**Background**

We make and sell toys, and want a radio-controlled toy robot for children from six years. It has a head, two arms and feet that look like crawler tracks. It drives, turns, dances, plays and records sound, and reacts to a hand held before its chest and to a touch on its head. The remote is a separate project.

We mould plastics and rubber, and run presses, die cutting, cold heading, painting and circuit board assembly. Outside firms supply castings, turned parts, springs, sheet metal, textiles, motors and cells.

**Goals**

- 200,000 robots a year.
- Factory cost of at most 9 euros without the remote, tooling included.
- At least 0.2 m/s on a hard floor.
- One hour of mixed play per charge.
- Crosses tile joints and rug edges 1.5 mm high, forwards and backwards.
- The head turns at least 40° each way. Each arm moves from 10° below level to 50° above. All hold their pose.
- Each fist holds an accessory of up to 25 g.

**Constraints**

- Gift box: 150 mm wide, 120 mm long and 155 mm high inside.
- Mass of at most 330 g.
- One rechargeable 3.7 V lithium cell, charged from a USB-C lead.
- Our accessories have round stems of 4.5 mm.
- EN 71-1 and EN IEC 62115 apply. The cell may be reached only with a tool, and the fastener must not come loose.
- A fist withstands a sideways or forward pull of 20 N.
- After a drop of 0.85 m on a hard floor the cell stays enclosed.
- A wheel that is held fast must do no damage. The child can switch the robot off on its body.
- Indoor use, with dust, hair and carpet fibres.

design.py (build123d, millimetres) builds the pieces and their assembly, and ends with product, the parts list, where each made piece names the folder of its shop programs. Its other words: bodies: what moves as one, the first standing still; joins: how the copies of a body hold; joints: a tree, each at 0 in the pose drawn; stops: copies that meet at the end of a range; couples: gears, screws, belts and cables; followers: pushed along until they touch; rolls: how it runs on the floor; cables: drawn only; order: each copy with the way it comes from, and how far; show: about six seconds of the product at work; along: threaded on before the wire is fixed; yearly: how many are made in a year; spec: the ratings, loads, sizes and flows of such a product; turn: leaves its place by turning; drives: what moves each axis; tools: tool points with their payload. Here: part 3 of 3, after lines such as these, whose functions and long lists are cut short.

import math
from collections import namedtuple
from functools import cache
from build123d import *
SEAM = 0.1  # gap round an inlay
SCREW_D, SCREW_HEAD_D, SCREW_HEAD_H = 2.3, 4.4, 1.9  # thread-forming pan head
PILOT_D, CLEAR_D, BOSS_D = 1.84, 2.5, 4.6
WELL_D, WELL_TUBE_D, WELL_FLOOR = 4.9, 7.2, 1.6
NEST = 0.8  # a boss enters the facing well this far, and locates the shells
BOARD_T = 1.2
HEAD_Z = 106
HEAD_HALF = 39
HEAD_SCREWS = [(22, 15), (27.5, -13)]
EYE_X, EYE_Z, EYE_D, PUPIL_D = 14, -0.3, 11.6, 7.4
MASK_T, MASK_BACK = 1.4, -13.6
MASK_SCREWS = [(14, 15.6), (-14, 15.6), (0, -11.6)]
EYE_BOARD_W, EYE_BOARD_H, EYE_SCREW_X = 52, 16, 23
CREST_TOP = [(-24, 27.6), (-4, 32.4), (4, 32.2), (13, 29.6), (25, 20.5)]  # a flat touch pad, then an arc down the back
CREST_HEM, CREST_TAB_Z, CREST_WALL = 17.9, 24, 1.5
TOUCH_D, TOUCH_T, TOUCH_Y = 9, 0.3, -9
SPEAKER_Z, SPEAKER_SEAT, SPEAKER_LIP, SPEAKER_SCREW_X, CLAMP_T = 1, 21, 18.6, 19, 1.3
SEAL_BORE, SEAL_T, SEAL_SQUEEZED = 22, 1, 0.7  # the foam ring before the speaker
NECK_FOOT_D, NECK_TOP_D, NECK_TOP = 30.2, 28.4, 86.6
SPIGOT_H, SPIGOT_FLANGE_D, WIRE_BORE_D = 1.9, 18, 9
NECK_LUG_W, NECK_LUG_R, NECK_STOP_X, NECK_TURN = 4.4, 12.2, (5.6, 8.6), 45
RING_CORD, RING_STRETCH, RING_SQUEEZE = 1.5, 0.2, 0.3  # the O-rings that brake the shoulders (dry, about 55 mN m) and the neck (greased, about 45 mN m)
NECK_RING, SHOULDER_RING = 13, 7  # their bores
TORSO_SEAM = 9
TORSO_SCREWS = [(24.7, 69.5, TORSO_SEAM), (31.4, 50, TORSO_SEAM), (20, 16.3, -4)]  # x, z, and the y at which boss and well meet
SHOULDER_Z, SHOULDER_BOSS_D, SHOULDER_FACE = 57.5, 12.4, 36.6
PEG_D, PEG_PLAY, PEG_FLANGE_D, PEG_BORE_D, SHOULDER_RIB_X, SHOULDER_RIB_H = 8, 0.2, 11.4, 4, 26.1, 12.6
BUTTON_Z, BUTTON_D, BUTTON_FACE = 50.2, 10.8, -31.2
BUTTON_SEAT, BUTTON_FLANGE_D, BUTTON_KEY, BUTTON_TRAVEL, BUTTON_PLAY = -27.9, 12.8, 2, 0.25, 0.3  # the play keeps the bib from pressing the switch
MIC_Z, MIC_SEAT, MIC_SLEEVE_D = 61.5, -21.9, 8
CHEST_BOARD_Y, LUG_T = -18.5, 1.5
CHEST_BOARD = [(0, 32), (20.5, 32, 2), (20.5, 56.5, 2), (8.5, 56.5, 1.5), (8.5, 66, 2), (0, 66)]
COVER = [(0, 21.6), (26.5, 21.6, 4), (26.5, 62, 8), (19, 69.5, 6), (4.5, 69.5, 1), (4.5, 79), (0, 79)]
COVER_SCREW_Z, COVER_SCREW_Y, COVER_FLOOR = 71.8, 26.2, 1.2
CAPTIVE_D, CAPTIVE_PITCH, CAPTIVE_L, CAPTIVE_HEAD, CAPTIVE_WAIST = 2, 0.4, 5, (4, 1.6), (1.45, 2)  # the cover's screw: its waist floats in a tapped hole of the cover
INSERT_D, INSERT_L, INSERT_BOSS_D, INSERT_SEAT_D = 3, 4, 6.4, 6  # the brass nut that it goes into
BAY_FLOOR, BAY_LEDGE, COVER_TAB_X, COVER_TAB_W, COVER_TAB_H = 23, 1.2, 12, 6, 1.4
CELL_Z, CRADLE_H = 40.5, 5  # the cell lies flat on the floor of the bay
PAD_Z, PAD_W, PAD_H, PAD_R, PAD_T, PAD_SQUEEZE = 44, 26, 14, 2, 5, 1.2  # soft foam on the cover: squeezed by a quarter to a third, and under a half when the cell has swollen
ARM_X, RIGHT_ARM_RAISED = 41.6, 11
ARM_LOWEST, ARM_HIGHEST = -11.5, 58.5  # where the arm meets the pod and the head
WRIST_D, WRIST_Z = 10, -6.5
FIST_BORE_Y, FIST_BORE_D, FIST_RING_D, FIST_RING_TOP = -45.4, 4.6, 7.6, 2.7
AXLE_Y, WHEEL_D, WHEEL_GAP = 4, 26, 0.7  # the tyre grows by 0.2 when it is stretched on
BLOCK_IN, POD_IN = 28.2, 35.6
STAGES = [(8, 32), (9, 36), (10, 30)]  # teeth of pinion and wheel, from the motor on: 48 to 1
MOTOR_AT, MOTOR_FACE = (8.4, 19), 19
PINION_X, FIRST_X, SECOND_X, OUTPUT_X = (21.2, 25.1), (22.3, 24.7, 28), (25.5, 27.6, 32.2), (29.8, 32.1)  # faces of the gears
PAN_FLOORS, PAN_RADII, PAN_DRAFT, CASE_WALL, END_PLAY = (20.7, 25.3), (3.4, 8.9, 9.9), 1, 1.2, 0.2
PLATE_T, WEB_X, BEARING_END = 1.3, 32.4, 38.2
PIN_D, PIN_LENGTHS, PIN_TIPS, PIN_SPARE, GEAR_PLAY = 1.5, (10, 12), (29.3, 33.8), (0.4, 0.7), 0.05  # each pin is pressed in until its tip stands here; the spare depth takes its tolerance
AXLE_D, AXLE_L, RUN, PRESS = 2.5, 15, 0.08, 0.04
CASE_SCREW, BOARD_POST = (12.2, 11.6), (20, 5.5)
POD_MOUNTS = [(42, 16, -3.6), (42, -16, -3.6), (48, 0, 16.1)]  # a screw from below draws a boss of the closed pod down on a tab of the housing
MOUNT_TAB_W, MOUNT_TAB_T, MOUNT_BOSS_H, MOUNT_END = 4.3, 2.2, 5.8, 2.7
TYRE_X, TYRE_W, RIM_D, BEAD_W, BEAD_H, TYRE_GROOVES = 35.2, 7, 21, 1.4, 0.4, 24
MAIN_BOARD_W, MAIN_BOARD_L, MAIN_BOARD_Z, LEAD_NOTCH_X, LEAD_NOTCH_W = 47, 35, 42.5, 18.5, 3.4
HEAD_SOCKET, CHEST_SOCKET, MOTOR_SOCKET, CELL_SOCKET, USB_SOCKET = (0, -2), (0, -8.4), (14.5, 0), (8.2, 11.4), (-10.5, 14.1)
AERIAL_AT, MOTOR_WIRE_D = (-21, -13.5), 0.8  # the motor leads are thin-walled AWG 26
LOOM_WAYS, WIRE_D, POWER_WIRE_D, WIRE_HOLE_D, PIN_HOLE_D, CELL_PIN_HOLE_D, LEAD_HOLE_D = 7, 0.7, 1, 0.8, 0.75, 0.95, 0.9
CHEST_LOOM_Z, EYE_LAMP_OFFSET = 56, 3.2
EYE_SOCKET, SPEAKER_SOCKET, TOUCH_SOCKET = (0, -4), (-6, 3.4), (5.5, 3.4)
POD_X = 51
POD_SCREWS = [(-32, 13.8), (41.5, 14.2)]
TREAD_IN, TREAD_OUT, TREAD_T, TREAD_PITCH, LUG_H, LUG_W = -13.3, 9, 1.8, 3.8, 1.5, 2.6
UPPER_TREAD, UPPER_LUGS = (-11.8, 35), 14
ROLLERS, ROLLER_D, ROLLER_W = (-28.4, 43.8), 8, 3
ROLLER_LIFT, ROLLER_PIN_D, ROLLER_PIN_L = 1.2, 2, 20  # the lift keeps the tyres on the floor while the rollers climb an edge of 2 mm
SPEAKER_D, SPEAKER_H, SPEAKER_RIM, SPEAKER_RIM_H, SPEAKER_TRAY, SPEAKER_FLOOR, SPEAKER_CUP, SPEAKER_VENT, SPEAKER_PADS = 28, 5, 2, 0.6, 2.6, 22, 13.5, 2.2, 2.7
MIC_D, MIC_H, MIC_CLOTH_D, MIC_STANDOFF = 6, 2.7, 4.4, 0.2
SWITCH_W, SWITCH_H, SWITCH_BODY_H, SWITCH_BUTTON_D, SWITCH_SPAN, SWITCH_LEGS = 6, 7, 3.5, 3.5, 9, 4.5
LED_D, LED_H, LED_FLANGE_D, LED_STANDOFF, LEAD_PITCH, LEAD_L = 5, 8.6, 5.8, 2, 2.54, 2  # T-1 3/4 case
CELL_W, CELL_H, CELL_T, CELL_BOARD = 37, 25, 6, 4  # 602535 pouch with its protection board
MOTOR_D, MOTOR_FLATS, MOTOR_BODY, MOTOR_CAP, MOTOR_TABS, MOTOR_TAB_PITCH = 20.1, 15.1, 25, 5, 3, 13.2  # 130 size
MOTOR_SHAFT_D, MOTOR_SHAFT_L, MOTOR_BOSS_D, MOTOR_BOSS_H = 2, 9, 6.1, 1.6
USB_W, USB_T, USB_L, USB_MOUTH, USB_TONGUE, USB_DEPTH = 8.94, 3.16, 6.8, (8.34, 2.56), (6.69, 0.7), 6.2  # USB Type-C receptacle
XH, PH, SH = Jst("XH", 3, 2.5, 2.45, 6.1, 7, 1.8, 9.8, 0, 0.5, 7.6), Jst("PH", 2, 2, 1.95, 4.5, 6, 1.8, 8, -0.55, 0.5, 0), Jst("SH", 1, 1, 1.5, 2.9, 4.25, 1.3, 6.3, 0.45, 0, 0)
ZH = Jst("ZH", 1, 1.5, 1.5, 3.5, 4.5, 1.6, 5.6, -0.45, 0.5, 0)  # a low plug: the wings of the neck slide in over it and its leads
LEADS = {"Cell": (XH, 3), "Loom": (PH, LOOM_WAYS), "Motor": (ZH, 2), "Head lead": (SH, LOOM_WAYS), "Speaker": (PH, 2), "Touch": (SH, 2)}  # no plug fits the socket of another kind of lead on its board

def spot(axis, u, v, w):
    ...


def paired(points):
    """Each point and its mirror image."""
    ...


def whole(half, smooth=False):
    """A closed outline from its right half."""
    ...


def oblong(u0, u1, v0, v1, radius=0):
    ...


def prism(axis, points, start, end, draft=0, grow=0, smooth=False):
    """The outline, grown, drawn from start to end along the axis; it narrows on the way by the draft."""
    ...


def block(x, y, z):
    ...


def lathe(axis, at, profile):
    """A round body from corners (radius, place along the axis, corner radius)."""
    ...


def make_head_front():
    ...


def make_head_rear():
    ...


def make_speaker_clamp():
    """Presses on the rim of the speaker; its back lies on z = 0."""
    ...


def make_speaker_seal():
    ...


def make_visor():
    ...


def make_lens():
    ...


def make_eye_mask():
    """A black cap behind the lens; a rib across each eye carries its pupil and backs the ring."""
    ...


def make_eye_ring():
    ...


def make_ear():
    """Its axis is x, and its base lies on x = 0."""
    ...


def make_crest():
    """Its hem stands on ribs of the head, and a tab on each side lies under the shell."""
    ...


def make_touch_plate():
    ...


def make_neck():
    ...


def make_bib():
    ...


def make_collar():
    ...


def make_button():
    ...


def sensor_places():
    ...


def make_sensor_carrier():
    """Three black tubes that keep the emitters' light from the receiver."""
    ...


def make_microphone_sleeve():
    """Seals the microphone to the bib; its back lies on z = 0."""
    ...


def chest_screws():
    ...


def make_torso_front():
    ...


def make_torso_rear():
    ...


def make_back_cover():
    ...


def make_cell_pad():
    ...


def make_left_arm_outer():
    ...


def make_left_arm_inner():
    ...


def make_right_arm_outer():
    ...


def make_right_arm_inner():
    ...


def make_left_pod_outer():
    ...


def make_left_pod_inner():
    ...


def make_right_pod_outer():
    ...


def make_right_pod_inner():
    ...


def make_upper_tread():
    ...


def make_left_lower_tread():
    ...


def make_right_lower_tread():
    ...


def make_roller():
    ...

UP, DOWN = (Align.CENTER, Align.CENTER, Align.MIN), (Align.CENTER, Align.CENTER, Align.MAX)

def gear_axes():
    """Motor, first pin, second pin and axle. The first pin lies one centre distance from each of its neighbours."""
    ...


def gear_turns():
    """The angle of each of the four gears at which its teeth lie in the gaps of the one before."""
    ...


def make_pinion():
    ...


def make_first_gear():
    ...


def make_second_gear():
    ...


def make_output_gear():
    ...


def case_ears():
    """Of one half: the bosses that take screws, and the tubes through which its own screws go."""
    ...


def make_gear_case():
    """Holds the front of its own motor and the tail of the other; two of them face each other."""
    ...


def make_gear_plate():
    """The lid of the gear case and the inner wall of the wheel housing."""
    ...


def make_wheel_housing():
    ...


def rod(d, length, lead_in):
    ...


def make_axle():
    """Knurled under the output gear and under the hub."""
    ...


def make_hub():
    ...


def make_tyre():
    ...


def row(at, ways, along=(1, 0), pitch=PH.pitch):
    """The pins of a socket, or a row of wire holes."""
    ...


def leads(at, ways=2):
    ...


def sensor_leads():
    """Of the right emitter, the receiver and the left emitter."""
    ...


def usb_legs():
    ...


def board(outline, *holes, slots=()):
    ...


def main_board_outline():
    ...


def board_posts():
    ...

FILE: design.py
@cache
def make_main_board():
    pins = row(CHEST_SOCKET, LOOM_WAYS) + [p for at in paired([MOTOR_SOCKET]) for p in row(at, 2, (0, 1), ZH.pitch)]
    return board(main_board_outline(), (CLEAR_D, board_posts()), (PIN_HOLE_D, pins), (CELL_PIN_HOLE_D, row(CELL_SOCKET, 3, pitch=XH.pitch)), (WIRE_HOLE_D, [AERIAL_AT]),
                 slots=[(USB_SOCKET[0] + x, USB_SOCKET[1] + y) for x, y in usb_legs()])


@cache
def make_chest_board():
    return board(whole(CHEST_BOARD), (CLEAR_D, chest_screws()), (WIRE_HOLE_D, row((0, CHEST_LOOM_Z), LOOM_WAYS) + leads((0, MIC_Z))), (LEAD_HOLE_D, [p for pins in sensor_leads() for p in pins]))


def eye_board_outline():
    return oblong(-EYE_BOARD_W / 2, EYE_BOARD_W / 2, -EYE_BOARD_H / 2, EYE_BOARD_H / 2, 2)


@cache
def make_eye_board():
    return board(eye_board_outline(), (CLEAR_D, paired([(EYE_SCREW_X, 0)])), (PIN_HOLE_D, row(SPEAKER_SOCKET, 2)))


# ---- Bought parts
def pan_head_screw(shank, head_d, head_h):
    with BuildPart() as screw:
        add(lathe("Z", (0, 0), [*shank, (head_d / 2, 0), (head_d / 2, head_h, 0.8), (0, head_h)]))
        with Locations((0, 0, head_h)):
            for turn in (0, 90):
                Box(2.4, 0.55, 1.1, rotation=(0, 0, turn), align=DOWN, mode=Mode.SUBTRACT)
    return screw.part

@cache
def make_screw(length):
    r = SCREW_D / 2
    return pan_head_screw([(0, -length), (0.25, -length), (r, 0.8 * SCREW_D - length), (r, 0)], SCREW_HEAD_D, SCREW_HEAD_H)


def make_cover_screw():
    r, waist, end = CAPTIVE_D / 2, CAPTIVE_WAIST[0] / 2, -CAPTIVE_WAIST[1]
    return pan_head_screw([(0, -CAPTIVE_L), (waist, -CAPTIVE_L), (r, r - waist - CAPTIVE_L), (r, end), (waist, end), (waist, 0)], *CAPTIVE_HEAD)


def make_cover_insert():
    with BuildPart() as insert:
        Cylinder(INSERT_D / 2, INSERT_L, align=DOWN)
        Hole(CAPTIVE_D / 2)
    return insert.part


@cache
def make_pin(d, length):
    return rod(d, length, d / 10)


@cache
def make_o_ring(bore):
    with BuildPart() as ring:
        Torus((bore + RING_CORD) / 2, RING_CORD / 2)
    return ring.part


def make_usb_socket():
    """Lies on its board with the mouth, that of USB Type-C, toward y; the legs of its shell go through the board."""
    with BuildPart() as socket:
        with BuildSketch(Plane.XZ.offset(-USB_L / 2)):
            with Locations((0, USB_T / 2)):
                RectangleRounded(USB_W, USB_T, USB_T / 2 - 0.1)
        extrude(amount=USB_L)
        with Locations(*[(x, y, USB_T / 2) for x, y in usb_legs()]):
            Box(0.3, 0.8, USB_T / 2 + 1, align=DOWN)
        with BuildSketch(Plane.XZ.offset(-USB_L / 2)):
            with Locations((0, USB_T / 2)):
                SlotOverall(*USB_MOUTH)
                Rectangle(*USB_TONGUE, mode=Mode.SUBTRACT)
        extrude(amount=USB_DEPTH, mode=Mode.SUBTRACT)
    return socket.part


@cache
def make_motor():
    with BuildPart() as motor:
        for top, length, less in ((0, MOTOR_BODY - MOTOR_CAP, 0), (MOTOR_CAP - MOTOR_BODY, MOTOR_CAP, 1)):  # the can, then the end cap
            with BuildSketch(Plane.XY.offset(top)):
                Circle((MOTOR_D - less) / 2)
                Rectangle(MOTOR_D + 1, MOTOR_FLATS - less, mode=Mode.INTERSECT)
            extrude(amount=-length)
        fillet(motor.faces().sort_by(Axis.Z)[-1].edges(), 0.9)
        Cylinder(MOTOR_BOSS_D / 2, MOTOR_BOSS_H, align=UP)
        Cylinder(MOTOR_SHAFT_D / 2 + 0.02, 2 * MOTOR_BOSS_H + 2, mode=Mode.SUBTRACT)
        with Locations((0, 0, -MOTOR_BODY)):
            Cylinder(MOTOR_BOSS_D / 2, MOTOR_TABS / 2, align=DOWN)
            with GridLocations(MOTOR_TAB_PITCH, 0, 2, 1):
                Box(0.4, 2, MOTOR_TABS, align=DOWN)
    return motor.part


@cache
def make_motor_shaft():
    with BuildPart() as shaft:
        with Locations((0, 0, MOTOR_SHAFT_L)):
            Cylinder(MOTOR_SHAFT_D / 2, MOTOR_SHAFT_L + MOTOR_BOSS_H + 0.9, align=DOWN)
        chamfer(shaft.edges().group_by(Axis.Z)[-1], 0.2)
    return shaft.part


def make_speaker_basket():
    mouth, floor, rim = SPEAKER_D / 2 - SPEAKER_RIM - 0.8, SPEAKER_FLOOR / 2, -SPEAKER_RIM_H
    with BuildPart() as basket:
        add(lathe("Z", (0, 0), [(0, -SPEAKER_TRAY), (floor, -SPEAKER_TRAY), (mouth, rim), (SPEAKER_D / 2, rim), (SPEAKER_D / 2, rim - 0.5), (mouth + 0.5, rim - 0.5), (floor + 0.4, -SPEAKER_TRAY - 0.5),
                                (SPEAKER_CUP / 2, -SPEAKER_TRAY - 0.5), (SPEAKER_CUP / 2, -SPEAKER_H, 0.5), (0, -SPEAKER_H)]))
        with PolarLocations((SPEAKER_CUP + SPEAKER_FLOOR) / 4, 6):
            Hole(SPEAKER_VENT / 2)
    return basket.part


def make_speaker_cone():
    edge, rim, coil, low = SPEAKER_D / 2 - SPEAKER_RIM - 0.02, -SPEAKER_RIM_H, SPEAKER_CUP * 0.36, 0.6 - SPEAKER_TRAY
    film = [(edge, rim), (edge - 2.8, rim), (coil, low), (coil / 2, low + 0.9), (0, low + 1.2)]
    with BuildPart() as cone:
        add(lathe("Z", (0, 0), film + [(r, z + 0.25) for r, z in film[::-1]]))
    return cone.part


def make_speaker_gasket():
    with BuildPart() as gasket:
        Cylinder(SPEAKER_D / 2, SPEAKER_RIM_H, align=DOWN)
        Hole(SPEAKER_D / 2 - SPEAKER_RIM)
    return gasket.part


def speaker_pads():
    return paired([(SPEAKER_PADS / 2, -(SPEAKER_FLOOR + SPEAKER_CUP) / 4, -SPEAKER_TRAY - 1.1)])


def make_speaker_terminals():
    with BuildPart() as terminals:
        with Locations((0, *speaker_pads()[0][1:])):
            Box(SPEAKER_PADS + 2.4, 3.6, 0.6, align=UP)
        with Locations(*speaker_pads()):
            Cylinder(1, 0.2, align=DOWN)
    return terminals.part


def make_microphone():
    with BuildPart() as capsule:
        Cylinder(MIC_D / 2, MIC_H, align=UP)
        fillet(capsule.edges().filter_by(GeomType.CIRCLE), 0.2)
        Cylinder(MIC_CLOTH_D / 2, MIC_H + 0.2, align=UP)
        with Locations(*leads((0, 0))):
            Cylinder(0.65, MIC_STANDOFF, align=DOWN)
            Cylinder(0.2, LEAD_L, align=DOWN)
    return capsule.part


def make_switch():
    side = SWITCH_W / 2
    leg = [(side - 0.3, 1), (side - 0.3, 1.3), (side + 0.7, 1.3), (side + 0.7, 0.3), (SWITCH_SPAN / 2, 0.3), (SWITCH_SPAN / 2, 0), (side + 0.4, 0), (side + 0.4, 1)]
    with BuildPart() as switch:
        Box(SWITCH_W, SWITCH_W, SWITCH_BODY_H, align=UP)
        add([prism("Y", [(way * x, z) for x, z in leg], y - 0.35, y + 0.35) for way in (1, -1) for y in (SWITCH_LEGS / 2, -SWITCH_LEGS / 2)])
        with Locations((0, 0, SWITCH_BODY_H)):
            Cylinder(SWITCH_BUTTON_D / 2 + 0.1, 0.8 + BUTTON_TRAVEL, align=DOWN, mode=Mode.SUBTRACT)
    return switch.part


def make_switch_plunger():
    with BuildPart() as plunger:
        with Locations((0, 0, SWITCH_H)):
            Cylinder(SWITCH_BUTTON_D / 2, SWITCH_H - SWITCH_BODY_H + 0.8, align=DOWN)
        chamfer(plunger.edges().group_by(Axis.Z)[-1], 0.15)
    return plunger.part


@cache
def make_infrared_lamp(ways=2):
    """The case of the emitters and, with three leads, of the receiver."""
    with BuildPart() as lamp:
        add(Pos(0, 0, LED_STANDOFF) * lathe("Z", (0, 0), [(0, 0), (LED_FLANGE_D / 2, 0), (LED_FLANGE_D / 2, 1), (LED_D / 2, 1), (LED_D / 2, LED_H, LED_D / 2 - 0.1), (0, LED_H)]))
        with Locations(*leads((0, 0), ways)):
            Box(0.5, 1.2, LED_STANDOFF, align=UP)
            Box(0.5, 0.5, LEAD_L, align=DOWN)
    return lamp.part


def make_cell():
    with BuildPart() as cell:
        with Locations((-CELL_BOARD / 2, 0, 0)):
            Box(CELL_W - CELL_BOARD, CELL_H, CELL_T, align=UP)
        fillet(cell.edges().filter_by(Axis.X), 1.8)
        with Locations(((CELL_W - CELL_BOARD) / 2, 0, CELL_T / 2)):
            Box(CELL_BOARD, CELL_H - 1.5, CELL_T - 1.2)
    return cell.part


def jst_length(kind):
    jst, ways = LEADS[kind]
    return (ways - 1) * jst.pitch + 2 * jst.end


def jst_nose(kind, tight=0):
    """The part of a plug that enters its socket, with the key on one side."""
    jst, half = LEADS[kind][0], jst_length(kind) / 2 - 0.5 + tight
    return block((-half, half), (-jst.width / 2 + 0.6, jst.width / 2 - 0.6), (jst.floor, jst.height)) + block((-half / 2, half / 2), (0, jst.width / 2), (jst.floor + 1.5, jst.height))


def jst_seat(kind):
    """Where shroud and plug lie, seen from the middle of the socket's pins; the cell's plug enters from the side."""
    jst = LEADS[kind][0]
    return Pos(0, jst.side_mouth - jst.height, jst.width / 2) * Rot(-90, 0, 180) if jst.side_mouth else Pos(0, jst.offset, 0)


def plug_back(kind):
    """Where the wires leave the plug."""
    return jst_seat(kind) * Pos(0, 0, LEADS[kind][0].mated)


@cache
def make_socket(kind):
    (jst, ways), half = LEADS[kind], jst_length(kind) / 2
    with BuildPart() as socket:
        add(jst_seat(kind) * (block((-half, half), (-jst.width / 2, jst.width / 2), (0, jst.height)) - jst_nose(kind)))
        for x, _ in row((0, 0), ways, pitch=jst.pitch):
            add(block((x - 0.1, x + 0.1), (-1.7, 0), (0, 0.2)) if jst == SH else block((x - 0.25, x + 0.25), (-0.25, 0.25), (-LEAD_L, 1)))  # on pads, or through the board
            if jst.side_mouth:
                add(block((x - 0.25, x + 0.25), (-0.25, 1), (0.5, 1)))
    return socket.part


@cache
def make_plug(kind):
    jst = LEADS[kind][0]
    with BuildPart() as plug:
        add(jst_nose(kind, PRESS / 2))
        with Locations((0, 0, jst.height)):
            Box(jst_length(kind) - 1 + PRESS + 2 * jst.lip, jst.width, jst.mated - jst.height, align=UP)
    return plug.part


# ---- Places
def facing(axis, at, w, way=1):
    """A place whose z points along the axis."""
    return Plane(spot(axis, at[0], at[1], w), x_dir=spot(axis, 1, 0, 0), z_dir=spot(axis, 0, 0, way)).location


def touch_place():
    (y0, z0), (y1, z1) = CREST_TOP[:2]
    rise = math.atan2(z1 - z0, y1 - y0)
    return HEAD * Pos(0, TOUCH_Y, z0 + (TOUCH_Y - y0) * math.tan(rise) - CREST_WALL) * Rot(math.degrees(rise), 0, 0) * Pos(0, 0, -TOUCH_T)


def on_gear_axis(k, x):
    return [side * facing("X", gear_axes()[k], x) * Rot(0, 0, gear_turns()[k]) for side in SIDES]


HEAD = Pos(0, 0, HEAD_Z)
SPEAKER = HEAD * facing("Y", (0, SPEAKER_Z), SPEAKER_SEAT - SEAL_SQUEEZED)
EYE_BOARD = HEAD * facing("Y", (0, EYE_Z), MASK_BACK + BOARD_T, -1)
SWITCH = facing("Y", (0, BUTTON_Z), CHEST_BOARD_Y, -1)
CELL = facing("Y", (0, CELL_Z), BAY_FLOOR)
LEFT_ARM, RIGHT_ARM = Pos(ARM_X, TORSO_SEAM, SHOULDER_Z), Pos(-ARM_X, TORSO_SEAM, SHOULDER_Z) * Rot(-RIGHT_ARM_RAISED, 0, 0)
LEFT_POD, RIGHT_POD = Pos(POD_X, AXLE_Y, 0), Pos(-POD_X, AXLE_Y, 0)
DRIVE = Pos(0, AXLE_Y, WHEEL_D / 2)
SIDES = [DRIVE, DRIVE * Rot(0, 0, 180)]
MAIN_BOARD = DRIVE * Pos(0, 0, MAIN_BOARD_Z)
SOCKETS = {  # the main board's first, then those on the back of the eye board
    "Cell": [MAIN_BOARD * Pos(*CELL_SOCKET, BOARD_T)], "Loom": [MAIN_BOARD * Pos(*CHEST_SOCKET, BOARD_T)],
    "Motor": [side * Pos(*MOTOR_SOCKET, MAIN_BOARD_Z + BOARD_T) * Rot(0, 0, 90) for side in SIDES],
    "Head lead": [MAIN_BOARD * Pos(*HEAD_SOCKET, BOARD_T), EYE_BOARD * Pos(*EYE_SOCKET) * Rot(180, 0, 0)],
    "Speaker": [EYE_BOARD * Pos(*SPEAKER_SOCKET) * Rot(180, 0, 0)], "Touch": [EYE_BOARD * Pos(*TOUCH_SOCKET) * Rot(180, 0, 0)]}
ROLLER_PLACES = [(side, (AXLE_Y + y, ROLLER_D / 2 + ROLLER_LIFT)) for side in (1, -1) for y in ROLLERS]

if __name__ == "__main__":
    assembly = Compound(children=[
        Pos() * make_torso_front(),  # Torso front-1
        Pos() * make_torso_rear(),  # Torso rear-1
        *[facing("Y", (x, z), y + NEST + WELL_FLOOR) * make_screw(10) for x, z, y in paired(TORSO_SCREWS)],  # Torso screw
        Pos() * make_back_cover(),  # Back cover-1
        facing("Y", (0, COVER_SCREW_Z), COVER_SCREW_Y) * make_cover_screw(),  # Cover screw-1
        facing("Y", (0, COVER_SCREW_Z), COVER_SCREW_Y - COVER_FLOOR) * make_cover_insert(),  # Cover insert-1
        facing("Y", (0, PAD_Z), BAY_FLOOR + CELL_T - PAD_SQUEEZE) * make_cell_pad(),  # Cell pad-1
        CELL * make_cell(),  # Cell-1
        Pos() * make_bib(),  # Bib-1
        Pos() * make_collar(),  # Collar-1
        Pos() * make_neck(),  # Neck-1
        Pos(0, 0, NECK_TOP + SPIGOT_H / 2) * make_o_ring(NECK_RING),  # Neck ring-1
        Pos() * make_button(),  # Button-1
        Pos() * make_sensor_carrier(),  # Sensor carrier-1
        facing("Y", (0, 0), CHEST_BOARD_Y + BOARD_T, -1) * make_chest_board(),  # Chest board-1
        *[facing("Y", at, CHEST_BOARD_Y + BOARD_T) * make_screw(8) for at in chest_screws()],  # Chest screw
        SWITCH * make_switch(),  # Switch-1
        SWITCH * make_switch_plunger(),  # Switch plunger-1
        *[facing("Y", at, CHEST_BOARD_Y, -1) * make_infrared_lamp() for at in sensor_places()[::2]],  # Infrared LED
        facing("Y", sensor_places()[1], CHEST_BOARD_Y, -1) * make_infrared_lamp(3),  # Infrared receiver-1
        facing("Y", (0, MIC_Z), CHEST_BOARD_Y - MIC_STANDOFF, -1) * make_microphone(),  # Microphone-1
        facing("Y", (0, MIC_Z), CHEST_BOARD_Y, -1) * make_microphone_sleeve(),  # Microphone sleeve-1
        HEAD * make_head_front(),  # Head front-1
        HEAD * make_head_rear(),  # Head rear-1
        *[HEAD * facing("Y", at, NEST + WELL_FLOOR) * make_screw(10) for at in paired(HEAD_SCREWS)],  # Head screw
        HEAD * make_visor(),  # Visor-1
        HEAD * make_lens(),  # Lens-1
        HEAD * make_eye_mask(),  # Eye mask-1
        *[HEAD * Pos(0, 0, EYE_Z) * Rot(0, turn, 0) * Pos(0, 0, -EYE_Z) * make_eye_ring() for turn in (0, 180)],  # Eye ring
        *[HEAD * facing("Y", at, MASK_BACK) * make_screw(6) for at in MASK_SCREWS],  # Mask screw
        EYE_BOARD * make_eye_board(),  # Eye board-1
        *[HEAD * facing("Y", at, MASK_BACK + BOARD_T) * make_screw(6) for at in paired([(EYE_SCREW_X, EYE_Z)])],  # Eye board screw
        *[HEAD * Rot(0, 0, turn) * Pos(HEAD_HALF + SEAM, 0, 0) * make_ear() for turn in (0, 180)],  # Ear
        HEAD * make_crest(),  # Crest-1
        touch_place() * make_touch_plate(),  # Touch plate-1
        SPEAKER * make_speaker_seal(),  # Speaker seal-1
        SPEAKER * make_speaker_basket(),  # Speaker basket-1
        SPEAKER * make_speaker_cone(),  # Speaker cone-1
        SPEAKER * make_speaker_gasket(),  # Speaker gasket-1
        SPEAKER * make_speaker_terminals(),  # Speaker terminals-1
        HEAD * facing("Y", (0, SPEAKER_Z), SPEAKER_LIP - CLAMP_T) * make_speaker_clamp(),  # Speaker clamp-1
        *[HEAD * facing("Y", at, SPEAKER_LIP - CLAMP_T, -1) * make_screw(6) for at in paired([(SPEAKER_SCREW_X, SPEAKER_Z)])],  # Speaker screw
        LEFT_ARM * make_left_arm_inner(),  # Left arm inner-1
        LEFT_ARM * make_left_arm_outer(),  # Left arm outer-1
        RIGHT_ARM * make_right_arm_inner(),  # Right arm inner-1
        RIGHT_ARM * make_right_arm_outer(),  # Right arm outer-1
        *[facing("X", (TORSO_SEAM, SHOULDER_Z), side * (SHOULDER_RIB_X + RING_CORD / 2)) * make_o_ring(SHOULDER_RING) for side in (1, -1)],  # Shoulder ring
        *[side * make_gear_case() for side in SIDES],  # Gear case
        *[side * facing("X", at, NEST + WELL_FLOOR) * make_screw(10) for side in SIDES for at in case_ears()[1]],  # Case screw
        *[place * Rot(0, 0, 90) * make_motor() for place in on_gear_axis(0, MOTOR_FACE)],  # Motor
        *[place * make_motor_shaft() for place in on_gear_axis(0, MOTOR_FACE)],  # Motor shaft
        *[place * make_pinion() for place in on_gear_axis(0, PINION_X[0])],  # Pinion
        *[place * make_pin(PIN_D, PIN_LENGTHS[0]) for place in on_gear_axis(1, PIN_TIPS[0] - PIN_LENGTHS[0])],  # First pin
        *[place * make_first_gear() for place in on_gear_axis(1, FIRST_X[0])],  # First gear
        *[place * make_pin(PIN_D, PIN_LENGTHS[1]) for place in on_gear_axis(2, PIN_TIPS[1] - PIN_LENGTHS[1])],  # Second pin
        *[place * make_second_gear() for place in on_gear_axis(2, SECOND_X[0])],  # Second gear
        *[place * make_output_gear() for place in on_gear_axis(3, OUTPUT_X[0])],  # Output gear
        *[place * make_axle() for place in on_gear_axis(3, BLOCK_IN + SEAM)],  # Axle
        *[side * make_gear_plate() for side in SIDES],  # Gear plate
        *[side * make_wheel_housing() for side in SIDES],  # Wheel housing
        *[side * facing("X", at, WEB_X + CASE_WALL) * make_screw(10) for side in SIDES for at in paired([CASE_SCREW])],  # Housing screw
        *[side * facing("X", (0, 0), TYRE_X + TYRE_W / 2) * make_hub() for side in SIDES],  # Hub
        *[side * facing("X", (0, 0), TYRE_X + TYRE_W / 2) * make_tyre() for side in SIDES],  # Tyre
        MAIN_BOARD * make_main_board(),  # Main board-1
        *[MAIN_BOARD * Pos(*at, BOARD_T) * make_screw(8) for at in board_posts()],  # Main board screw
        *[place * make_socket("Cell") for place in SOCKETS["Cell"]],  # Cell socket
        *[place * jst_seat("Cell") * make_plug("Cell") for place in SOCKETS["Cell"]],  # Cell plug
        *[place * make_socket("Loom") for place in SOCKETS["Loom"]],  # Loom socket
        *[place * jst_seat("Loom") * make_plug("Loom") for place in SOCKETS["Loom"]],  # Loom plug
        *[place * make_socket("Motor") for place in SOCKETS["Motor"]],  # Motor socket
        *[place * jst_seat("Motor") * make_plug("Motor") for place in SOCKETS["Motor"]],  # Motor plug
        *[place * make_socket("Head lead") for place in SOCKETS["Head lead"]],  # Head lead socket
        *[place * jst_seat("Head lead") * make_plug("Head lead") for place in SOCKETS["Head lead"]],  # Head lead plug
        *[place * make_socket("Speaker") for place in SOCKETS["Speaker"]],  # Speaker socket
        *[place * jst_seat("Speaker") * make_plug("Speaker") for place in SOCKETS["Speaker"]],  # Speaker plug
        *[place * make_socket("Touch") for place in SOCKETS["Touch"]],  # Touch socket
        *[place * jst_seat("Touch") * make_plug("Touch") for place in SOCKETS["Touch"]],  # Touch plug
        MAIN_BOARD * Pos(*USB_SOCKET, BOARD_T) * make_usb_socket(),  # USB socket-1
        LEFT_POD * make_left_pod_inner(),  # Left pod inner-1
        LEFT_POD * make_left_pod_outer(),  # Left pod outer-1
        LEFT_POD * make_left_lower_tread(),  # Left lower tread-1
        RIGHT_POD * make_right_pod_inner(),  # Right pod inner-1
        RIGHT_POD * make_right_pod_outer(),  # Right pod outer-1
        RIGHT_POD * make_right_lower_tread(),  # Right lower tread-1
        *[place * make_upper_tread() for place in (LEFT_POD, RIGHT_POD * Pos(0, sum(UPPER_TREAD), 0) * Rot(0, 0, 180))],  # Upper tread
        *[side * facing("Z", (x, y), z - MOUNT_TAB_T, -1) * make_screw(8) for side in SIDES for x, y, z in POD_MOUNTS],  # Pod mount screw
        *[facing("X", (AXLE_Y + y, z), side * (POD_X - NEST - WELL_FLOOR), -side) * make_screw(10) for side in (1, -1) for y, z in POD_SCREWS],  # Pod screw
        *[facing("X", at, side * POD_X) * make_roller() for side, at in ROLLER_PLACES],  # Roller
        *[facing("X", at, side * (POD_X + TREAD_OUT), -side) * make_pin(ROLLER_PIN_D, ROLLER_PIN_L) for side, at in ROLLER_PLACES],  # Roller pin
    ])


# ---- Wiring. A lead is a list of (body, place, point on that place, heading there).
def lead(d, colour, *points):
    through = [[body, [round(v, 2) for v in (place * Pos(*point)).position], [round(v, 2) for v in ((place * Pos(*way)).position - place.position).normalized()]] for body, place, point, way in points]
    return {"d": d, "finish": f"{colour} plastic", "through": through}


def wiring():
    world, up, down, ahead, back, inward = Pos(), (0, 0, 1), (0, 0, -1), (0, -1, 0), (0, 1, 0), (-1, 0, 0)
    (cell_plug,), (chest_plug,), _, (head_plug, eye_plug), (speaker_plug,), (touch_plug,) = [[place * plug_back(kind) for place in places] for kind, places in SOCKETS.items()]
    wires, loop, bend, plug_top, outward = [], 3 * MOTOR_WIRE_D, 3 * WIRE_D, MAIN_BOARD_Z + BOARD_T + ZH.mated, (1, 0, 0)
    # the chest lead has the slack to be plugged in, in an S under the foot of the neck
    slack = [(-13, 66.1, ahead), (-15.2, 63.9, down), (-13, 61.7, back), (-11.2, 61.7, back), (-9, 59.5, down), (-11.2, 57.3, ahead), (-13.6, 57.3, ahead)]
    for (x, _), colour in zip(row((0, 0), LOOM_WAYS), ("red", "black", "blue", "green", "yellow", "white", "orange")):
        fine = x * SH.pitch / PH.pitch  # the head lead has 60 mm of slack, in an S inside the neck and a loop inside the head
        wires.append(lead(WIRE_D, colour, ("base", head_plug, (fine, 0, 0), up), ("base", world, (fine, 9, 70.5), up), ("base", world, (fine, 0, 74.5), ahead), ("base", world, (fine, -8, 78), up),
                          ("base", world, (fine, -3.6, 81.4), back), ("base", world, (fine, 0, NECK_TOP - 1), up), ("head", HEAD, (fine, 0, -14), up), ("head", HEAD, (fine, 11, -2), up),
                          ("head", HEAD, (fine, 5.5, 14), ahead), ("head", HEAD, (fine, 0, 2), down), ("head", eye_plug, (fine, 0, 0), down)))
        wires.append(lead(WIRE_D, colour, ("base", chest_plug, (x, 0, 0), up), ("base", chest_plug, (x, -bend, bend), ahead),
                          *[("base", world, (x, y, z), way) for y, z, way in slack], ("base", world, (x, CHEST_BOARD_Y + BOARD_T, CHEST_LOOM_Z), ahead)))
    for (pin, _), (x, y, z), colour in zip(row((0, 0), 2), speaker_pads()[::-1], ("red", "black")):  # long enough for the shells to lie side by side
        wires.append(lead(WIRE_D, colour, ("head", speaker_plug, (pin, 0, 0), up), ("head", HEAD, (-17, -1 + pin, 3), inward), ("head", HEAD, (-31 - pin, 4, 4), back),
                          ("head", HEAD, (-17, 9 - pin, 8 + pin), outward), ("head", SPEAKER, (x, y, z - 0.2), up)))
    wires.append(lead(WIRE_D, "white", ("head", touch_plug, (SH.pitch / 2, 0, 0), up), ("head", HEAD, (14, -2, 9), up), ("head", HEAD, (6, -7, 20), (-2, -1, 1)), ("head", touch_place(), (0, 0, 0), up)))
    tail, (motor_y, motor_z), plug_x = MOTOR_BODY - MOTOR_FACE + MOTOR_TABS, MOTOR_AT, MOTOR_SOCKET[0] - ZH.offset
    for side in SIDES:
        for y, colour in ((-ZH.pitch / 2, "red"), (ZH.pitch / 2, "black")):
            start = [((plug_x, y, plug_top), up), ((plug_x + loop, y, plug_top + loop), outward), ((plug_x + 2 * loop, y, plug_top), down),
                     ((plug_x + 2 * loop, y, MAIN_BOARD_Z - 0.5), down), ((plug_x - 3, y + 2, MAIN_BOARD_Z - 6), (-2, -1, -0.4))]  # with the slack to be plugged in
            end = [((tail - 0.5, -motor_y + 0.6, motor_z + 11), down), ((tail - 0.5, -motor_y + 0.6, motor_z + MOTOR_TAB_PITCH / 2 + 0.2), down)] if y < 0 else [
                ((tail + 3.2, -motor_y + 2.4, motor_z + 11.5), down), ((tail + 3.2, -motor_y, motor_z - MOTOR_TAB_PITCH / 2 + 3.2), down), ((tail, -motor_y, motor_z - MOTOR_TAB_PITCH / 2), inward)]
            wires.append(lead(MOTOR_WIRE_D, colour, *[("base", side, *point) for point in start + end]))
    for k, colour in zip((-1, 0, 1), ("red", "black", "white")):
        x, y = CELL_W / 2 - 1, BAY_FLOOR + CELL_T / 2
        wires.append(lead(POWER_WIRE_D, colour, ("base", world, (x - 1.1 * (k + 1), y + 1.2 * k, CELL_Z + CELL_H / 2 - 0.75), up), ("base", world, (x - 2 - 1.1 * k, y + 3.5, cell_plug.position.Z + 1.1 * k), inward),
                          ("base", cell_plug, (k * XH.pitch, 0, 0), down)))
    x, y = AERIAL_AT
    wires.append(lead(WIRE_D, "white", ("base", MAIN_BOARD, (x, y, BOARD_T), up), ("base", MAIN_BOARD, (x - 2, y + 5, 8), back), ("base", MAIN_BOARD, (x - 2, y + 26, 8), back)))
    return wires


# ---- The product
def copies(name, *numbers):
    return [f"{name}-{n}" for n in numbers]


def put(names, way=None, travel=30):
    return {"put": [names] if isinstance(names, str) else names, **({"from": list(way), "travel": travel} if way else {})}


def made(name, material, finish, **more):
    return {name: {"folder": name.lower().replace(" ", "_"), "material": material, "finish": finish, **more}}


def bought(name, what, material, finish, grams, **more):
    return {name: {"bought": what, "material": material, "finish": finish, "grams": grams, **more}}


def hinge(name, at, axis=(1, 0, 0), moves=None, **more):
    return {"name": name, "type": "hinge", "on": "base", "moves": moves or name, "at": list(at), "axis": list(axis), **more}


def drive_side(n):
    """The steps that build up the gears and the wheel of one side."""
    out, back = [(way * (3 - 2 * n), 0, 0) for way in (1, -1)]
    return [*[put(f"{name}-{n}", out) for name in ("First pin", "Second pin", "First gear", "Second gear", "Gear plate")],
            {"group": f"axle {n}", "steps": [put(f"Axle-{n}"), put(f"Output gear-{n}", back, 10)]},
            {"group": f"wheel {n}", "steps": [put(f"Hub-{n}"), put(f"Tyre-{n}", out, 15)]},
            {"group": f"wheel unit {n}", "steps": [put(f"Wheel housing-{n}"), put(f"@axle {n}", back), put(f"@wheel {n}", out)]},
            put(f"@wheel unit {n}", out), put(copies("Housing screw", 2 * n - 1, 2 * n), out)]


def pod_side(n, hand):
    """A pod is closed on the bench, pushed over its wheel, and screwed on from below."""
    out, back = [(way * (3 - 2 * n), 0, 0) for way in (1, -1)]
    pair = (2 * n - 1, 2 * n)
    return [{"group": f"sole {n}", "steps": [put(f"{hand} lower tread-1"), put(copies("Roller", *pair), BELOW, 15), put(copies("Roller pin", *pair), out)]},
            {"group": f"pod {n}", "steps": [put(f"{hand} pod inner-1"), put(f"@sole {n}", out), put(f"Upper tread-{n}", out), put(f"{hand} pod outer-1", out), put(copies("Pod screw", *pair), back, 25)]},
            put(f"@pod {n}", out), put(copies("Pod mount screw", 3 * n - 2, 3 * n - 1, 3 * n), BELOW, 40)]


PINK, BLACK = "#eba3cf plastic", "#1c1d20 plastic"
HANDS, GEARS = ((1, "left"), (2, "right")), ("motor", "first gear", "second gear", "wheel")
MESHES = (("Pinion", "First gear"), ("First gear", "Second gear"), ("Second gear", "Output gear"))
FRONT, REAR, ABOVE, BELOW, LEFT, RIGHT = (0, -1, 0), (0, 1, 0), (0, 0, 1), (0, 0, -1), (1, 0, 0), (-1, 0, 0)
MOTOR_NAME, SPEAKER_NAME = "small brushed DC motor 130, 3.7 V, 13000 rpm, knurled shaft", "small loudspeaker 28 x 5, 8 ohm, 0.5 W"
SWITCH_NAME = "tactile switch 6 x 6 x 7, surface mount, 1.6 N"
SCREWS = {"Torso screw": 10, "Chest screw": 8, "Head screw": 10, "Mask screw": 6, "Eye board screw": 6, "Speaker screw": 6,
          "Case screw": 10, "Housing screw": 10, "Main board screw": 8, "Pod mount screw": 8, "Pod screw": 10}
MAIN_SOCKETS, EYE_SOCKETS = ["Cell socket-1", "Loom socket-1", "Head lead socket-1", "USB socket-1", *copies("Motor socket", 1, 2)], ["Head lead socket-2", "Speaker socket-1", "Touch socket-1"]
PIECES = [
    *[made(name, "ABS", PINK) for name in ("Torso front", "Torso rear", "Back cover", "Head front", "Head rear", "Left pod inner", "Left pod outer", "Right pod inner", "Right pod outer")],
    *[made(name, "ABS", BLACK) for name in ("Bib", "Collar", "Neck", "Sensor carrier", "Visor", "Eye mask", "Ear", "Crest", "Speaker clamp", "Left arm inner", "Left arm outer", "Right arm inner", "Right arm outer",
                                            "Gear case", "Hub", "Upper tread", "Left lower tread", "Right lower tread")],
    *[made(name, "acetal (POM)", "white plastic") for name in ("Pinion", "First gear", "Second gear", "Output gear")],
    *[made(name, "acetal (POM)", BLACK) for name in ("Gear plate", "Wheel housing", "Roller")],
    *[made(name, "FR4", "green plastic") for name in ("Main board", "Chest board", "Eye board")],
    made("Button", "ABS", "#c9cad0 paint"), made("Lens", "PC", "clear"), made("Eye ring", "PC", "#8fdcff plastic"), made("Tyre", "TPE", "black rubber"),
    made("Axle", "cold-heading steel C10C", "zinc steel"), made("Touch plate", "copper", "copper"), made("Cell pad", "foam", "dark grey foam"), made("Speaker seal", "foam", "dark grey foam"),
    made("Microphone sleeve", "silicone", "black rubber"),
    *[{name: {"bought": f"TAPPING {SCREW_D}x{length}"}} for name, length in SCREWS.items()],
    *[{name: {"bought": f"ISO2338 {d}x{length}"}} for name, d, length in (("First pin", PIN_D, PIN_LENGTHS[0]), ("Second pin", PIN_D, PIN_LENGTHS[1]), ("Roller pin", ROLLER_PIN_D, ROLLER_PIN_L))],
    bought("Motor", MOTOR_NAME, "steel", "zinc steel", 16.6), bought("Motor shaft", MOTOR_NAME, "steel", "steel", 0.27),
    bought("Speaker basket", SPEAKER_NAME, "zinc steel", "zinc steel", 5.2), bought("Speaker cone", SPEAKER_NAME, "polyester film", "black", 0.16, flexible=True),
    bought("Speaker gasket", SPEAKER_NAME, "grey board", "grey", 0.08), bought("Speaker terminals", SPEAKER_NAME, "epoxy board with solder pads", "green", 0.03),
    bought("Switch", SWITCH_NAME, "pa6", "black plastic", 0.25), bought("Switch plunger", SWITCH_NAME, "pom", "grey plastic", 0.06),
    {"Neck ring": {"bought": f"ORING {NECK_RING}x{RING_CORD}"}, "Shoulder ring": {"bought": f"ORING {SHOULDER_RING}x{RING_CORD}"}},
    bought("Cover screw", f"captive pan-head screw M{CAPTIVE_D} x {CAPTIVE_L}, with a waist under its head", "steel", "zinc steel", 0.22,
           threads=[{"male": True, "d": CAPTIVE_D, "pitch": CAPTIVE_PITCH, "from": [0, 0, -CAPTIVE_WAIST[1]], "to": [0, 0, -CAPTIVE_L]}]),
    {"Cover insert": {"bought": f"INSERT M{CAPTIVE_D}x{INSERT_L}"}},
    bought("USB socket", "USB-C charging socket for a board, 6 pins, 5 V 3 A", "nylon and nickel-plated steel", "steel", 0.6),
    bought("Microphone", "electret microphone 6 mm on pins, for up to 10 V", "aluminium", "aluminium", 0.26),
    bought("Infrared LED", "infrared LED 5 mm, 940 nm, 50 mA", "epoxy", "#4a4e58 plastic", 0.3), bought("Infrared receiver", "infrared receiver for 38 kHz in a 5 mm case, 3 leads, 2.7 to 5.5 V, with gain control and daylight filter", "epoxy", "black plastic", 0.3),
    bought("Cell", "lithium pouch cell 602535, 3.7 V, 0.5 Ah, 10 C, with 3 A protection board and thermistor", "cell in aluminium foil", "aluminium", 11),

    *[bought(f"{kind} {part}", f"JST {jst.name} {part}, {ways} ways, {jst.amps} A", "pa66", "white plastic", round(0.018 * ways * jst.pitch ** 2, 2)) for kind, (jst, ways) in LEADS.items() for part in ("socket", "plug")]]

product = {
    "name": "Radio-controlled toy robot",
    "yearly": 200000,
    "pieces": {name: entry for piece in PIECES for name, entry in piece.items()},
    "bodies": {
        "base": ["Torso front-1"],
        "head": [*[f"{name}-1" for name in ("Head front", "Head rear", "Visor", "Lens", "Eye mask", "Eye board", "Crest", "Touch plate", "Speaker seal", "Speaker basket", "Speaker cone", "Speaker gasket", "Speaker terminals", "Speaker clamp")],
                 *EYE_SOCKETS, *[name.replace("socket", "plug") for name in EYE_SOCKETS],
                 *copies("Head screw", 1, 2, 3, 4), *copies("Mask screw", 1, 2, 3), *[f"{name}-{n}" for name in ("Eye ring", "Eye board screw", "Ear", "Speaker screw") for n in (1, 2)]],
        "button": ["Button-1"],
        "switch plunger": ["Switch plunger-1"],
        **{f"{hand} arm": [f"{hand.title()} arm inner-1", f"{hand.title()} arm outer-1", f"Shoulder ring-{n}"] for n, hand in HANDS},
        **{f"{hand} {gear}": [f"{name}-{n}" for name in names] for n, hand in HANDS
           for gear, names in zip(GEARS, (("Motor shaft", "Pinion"), ("First gear",), ("Second gear",), ("Output gear", "Axle", "Hub", "Tyre")))},
        **{f"roller {n}": [f"Roller-{n}"] for n in (1, 2, 3, 4)}},
    "joins": [
        *[[f"{a}-{n}", f"{b}-{n}", "press"] for n in (1, 2) for a, b in (("Pinion", "Motor shaft"), ("Output gear", "Axle"), ("Hub", "Axle"))],
        *[[f"{pin}-{n}", f"Gear case-{n}", "press"] for n in (1, 2) for pin in ("First pin", "Second pin")],  # a light press; the wheel housing shuts them in
        *[[f"Tyre-{n}", f"Hub-{n}", "press"] for n in (1, 2)], *[[f"Shoulder ring-{n}", f"{hand.title()} arm inner-1", "press"] for n, hand in HANDS],
        ["Neck ring-1", "Neck-1", "press"], ["Microphone sleeve-1", "Microphone-1", "press"],
        # Plugs that are held by their contacts and friction lock, and pull out by hand
        *[[f"{kind} plug-{n + 1}", f"{kind} socket-{n + 1}", "press"] for kind, places in SOCKETS.items() for n in range(len(places))],
        *[[name, "Main board-1", "solder"] for name in MAIN_SOCKETS], *[[name, "Eye board-1", "solder"] for name in EYE_SOCKETS],
        ["Cover insert-1", "Torso rear-1", "press"],  # set hot
        *[[name, "Chest board-1", "solder"] for name in ("Switch-1", "Microphone-1", "Infrared receiver-1", *copies("Infrared LED", 1, 2))],
        *[[f"{hand} arm outer-1", f"{hand} arm inner-1", "glue"] for hand in ("Left", "Right")],  # solvent cement
        ["Touch plate-1", "Crest-1", "glue"], ["Cell pad-1", "Back cover-1", "glue"]],  # adhesive tape
    "joints": [
        hinge("neck", (0, 0, NECK_TOP), ABOVE, "head", range=[-NECK_TURN, NECK_TURN], holds_by=["Neck ring-1", "Head front-1"]),
        *[hinge(f"{hand} shoulder", place.position, RIGHT, f"{hand} arm", range=[ARM_LOWEST - raised, ARM_HIGHEST - raised], holds_by=[f"Shoulder ring-{n}", "Torso front-1"])
          for (n, hand), place, raised in zip(HANDS, (LEFT_ARM, RIGHT_ARM), (0, RIGHT_ARM_RAISED))],
        *[hinge(f"{hand} {gear}", on_gear_axis(k, BLOCK_IN)[n - 1].position) for n, hand in HANDS for k, gear in enumerate(GEARS)],
        *[hinge(f"roller {n}", (side * POD_X, *at)) for n, (side, at) in enumerate(ROLLER_PLACES, 1)],
        {"name": "power button", "type": "slide", "on": "base", "moves": "button", "at": [0, BUTTON_FACE, BUTTON_Z], "axis": list(REAR), "range": [-BUTTON_PLAY, BUTTON_TRAVEL]},
        {"name": "switch", "type": "slide", "on": "base", "moves": "switch plunger", "at": [0, CHEST_BOARD_Y - SWITCH_H, BUTTON_Z], "axis": list(REAR), "range": [0, BUTTON_TRAVEL]}],
    "stops": [  # an arm meets the head at this angle only while the head looks ahead
        {"joint": "neck", "at": NECK_TURN, "between": ["Neck-1", "Head front-1"]}, {"joint": "neck", "at": -NECK_TURN, "between": ["Neck-1", "Head rear-1"]},
        *[{"joint": f"{hand} shoulder", "at": angle - raised, "between": [f"{hand.title()} arm inner-1", other]} for (n, hand), raised in zip(HANDS, (0, RIGHT_ARM_RAISED))
          for angle, other in ((ARM_LOWEST, f"Upper tread-{n}"), (ARM_HIGHEST, "Head front-1"))],
        {"joint": "power button", "at": -BUTTON_PLAY, "between": ["Button-1", "Bib-1"]}],
    "couples": [{"follows": f"{hand} {GEARS[k]}", "drive": f"{hand} {GEARS[k + 1]}", "ratio": -wheel / pinion, "between": [f"{name}-{n}" for name in MESHES[k]]}
                for n, hand in HANDS for k, (pinion, wheel) in list(enumerate(STAGES))[::-1]],
    "followers": [{"joint": "switch", "between": ["Switch plunger-1", "Button-1"], "toward": -1}],
    # The wheels carry the robot; it rocks by about two degrees onto the front or the rear rollers, so not all four turn at once
    "rolls": {"along": list(FRONT), "wheels": [[f"{hand} wheel", f"Tyre-{n}"] for n, hand in HANDS] + [[f"roller {n}", f"Roller-{n}"] for n in (1, 2, 3, 4)]},
    # Behind the 0.73 ohm of bridge and shunt the motor gives 0.52 mN m at 8200 rpm, and 1.45 mN m at its stall current of 0.85 A; 48 to 1, 73 % through the gears
    "drives": [{"joint": f"{hand} wheel", "by": [f"Motor-{n}", f"Motor shaft-{n}"], "rated": 0.018, "peak": 0.05, "speed": 1020, "brake": False} for n, hand in HANDS],
    "tools": [{"on": f"{hand} arm outer-1", "at": [round(v, 1) for v in (place * Pos(0, FIST_BORE_Y, WRIST_Z)).position], "payload_kg": 0.025} for hand, place in (("Left", LEFT_ARM), ("Right", RIGHT_ARM))],
    # Rails: VBUS, 5 V 0.26 A, from the USB-C socket in the battery bay to the TP4056 charger. VBAT, 3.7 V, from the cell (3-way lead on a 3 A plug: plus, minus, thermistor) through a resettable fuse:
    #   at most 2 x 1 A for the motors, 0.3 A for sound, 0.07 A for the eyes and 0.15 A for +3V0, so 2.5 A against the cell's 3 A. +3V0, 3 V 0.15 A, from the MCP1700 for controller, radio and sound memory.
    #   SENSORS, 3 V 0.08 A, from +3V0 through an AO3401A that is open while the robot is off.
    # Motors: each has a bridge of AO3401A and AO3400A (4 A), by a 2-way lead. A fifth transistor at the bridge's foot takes the PWM, and a 0.62 ohm shunt throttles it at 1 A, in reversal too. They have no brakes and no encoders.
    #   The tail of each motor lies on the far side from its wheel, so the socket and bridge on the left serve the right wheel, and those on the right the left.
    #   The controller reads both shunts, and switches off a motor that has drawn over 0.65 A for a second.
    # Head lead, 7 ways, with a plug at each end that passes through the neck: two from the PAM8302A to the speaker, VBAT, ground, the logic level of the TTP223 touch sensor, right eye, left eye.
    #   Speaker and touch plate plug into the eye board.
    # Chest lead, 7 ways: SENSORS, ground, power button, left and right infrared emitter, 38 kHz infrared receiver, microphone.
    # Stop: the power button shuts off the foot of each bridge through a diode, whatever the controller does, and resets the controller, which starts with the drives off.
    #   The controller also stops them on loss of the radio, while the cell charges, and when a flat cell lets +3V0 sag.
    # The last lead is the aerial, a quarter wave of wire whose end is free.
    "cables": wiring(),
    "order": [
        *[{"group": f"motor {n}", "steps": [put([f"Motor-{n}", f"Motor shaft-{n}"]), put(f"Pinion-{n}", way, 15)]} for n, way in ((1, LEFT), (2, RIGHT))],
        {"group": "main board", "steps": [put("Main board-1"), put(MAIN_SOCKETS, ABOVE, 10)]},
        {"group": "drive", "steps": [
            put("Gear case-1"), put("@motor 1", RIGHT, 40), put("@motor 2", RIGHT), put("Gear case-2", RIGHT, 40), put(copies("Case screw", 1, 2), LEFT, 40), put(copies("Case screw", 3, 4), RIGHT, 40), *drive_side(1), *drive_side(2),
            put("@main board", ABOVE), put(copies("Main board screw", 1, 2, 3, 4), ABOVE), put(copies("Motor plug", 1, 2), ABOVE, 15)]},
        {"group": "chest board", "steps": [put("Chest board-1"), put(["Switch-1", "Switch plunger-1"], FRONT, 15), put(["Microphone-1", "Infrared receiver-1", *copies("Infrared LED", 1, 2)], FRONT, 15), put("Microphone sleeve-1", FRONT, 15)]},
        {"group": "eyes", "steps": [put("Eye mask-1"), put(copies("Eye ring", 1, 2), FRONT, 15)]},
        {"group": "crest", "steps": [put("Crest-1"), put("Touch plate-1", BELOW)]},
        {"group": "back of head", "steps": [put("Head rear-1"), put("Speaker seal-1", FRONT), put([f"Speaker {part}-1" for part in ("basket", "cone", "gasket", "terminals")], FRONT), put("Speaker clamp-1", FRONT), put(copies("Speaker screw", 1, 2), FRONT)]},
        {"group": "eye board", "steps": [put("Eye board-1"), put(EYE_SOCKETS, REAR, 10)]},
        {"group": "neck", "steps": [put("Neck-1"), put("Neck ring-1", ABOVE, 10)]},
        {"group": "head", "steps": [
            put("Head front-1"), put("Visor-1", REAR, 40), put("Lens-1", REAR, 40), put("@eyes", REAR, 40), put(copies("Mask screw", 1, 2, 3), REAR), put("@eye board", REAR), put(copies("Eye board screw", 1, 2), REAR),
            put(copies("Ear", 1, 2), REAR), put("@crest", REAR, 40), put("@neck", REAR), put([name.replace("socket", "plug") for name in EYE_SOCKETS], REAR, 15),
            put("@back of head", REAR, 40), put(copies("Head screw", 1, 2, 3, 4), REAR, 40)]},
        *[{"group": f"{hand} arm", "steps": [put(f"{hand.title()} arm inner-1"), put(f"{hand.title()} arm outer-1", out, 15), put(f"Shoulder ring-{n}", back, 10)]}
          for (n, hand), out, back in zip(HANDS, (LEFT, RIGHT), (RIGHT, LEFT))],
        put("Torso front-1"), put("Bib-1", REAR, 50), put("Button-1", REAR, 50), put("Sensor carrier-1", REAR, 50), put("@chest board", REAR, 50), put(copies("Chest screw", 1, 2, 3, 4), REAR, 40),
        put("@drive", REAR, 40), put(["Loom plug-1", "Head lead plug-1"], ABOVE, 25),
        *[{**put(f"@{hand} arm", REAR, 20), "turn": {"at": list(place.position), "axis": list(RIGHT), "angle": 90}} for hand, place in (("left", LEFT_ARM), ("right", RIGHT_ARM))], put("@head", REAR, 40), put("Collar-1", REAR),
        {"group": "back", "steps": [put("Torso rear-1"), put("Cover insert-1", REAR, 15)]},
        put("@back", REAR, 40), put(copies("Torso screw", 1, 2, 3, 4, 5, 6), REAR, 50), *pod_side(1, "Left"), *pod_side(2, "Right"),
        {"group": "cover", "steps": [put("Back cover-1"), put("Cell pad-1", FRONT, 15)]},
        put("Cell-1", REAR), put("Cell plug-1", REAR), {**put("@cover", (0, 1, 0.6)), "turn": {"at": [0, 31, COVER[0][1]], "axis": list(RIGHT), "angle": 12}}, put("Cover screw-1", REAR)],
    "show": [
        {"move": {"power button": BUTTON_TRAVEL}, "seconds": 0.3}, {"move": {"power button": 0}, "light": True, "seconds": 0.3},
        {"move": {"roll": 150, "neck": 35, "left shoulder": 40}, "seconds": 1.5},
        {"move": {"neck": -35, "left shoulder": 0, "right shoulder": 30}, "seconds": 1.5},
        {"move": {"roll": 0, "neck": 0, "right shoulder": 0}, "seconds": 2}],
    "spec": {"size": [130, 100, 140], "grams": 295, "volts": 3.7, "run_hours": 1}}
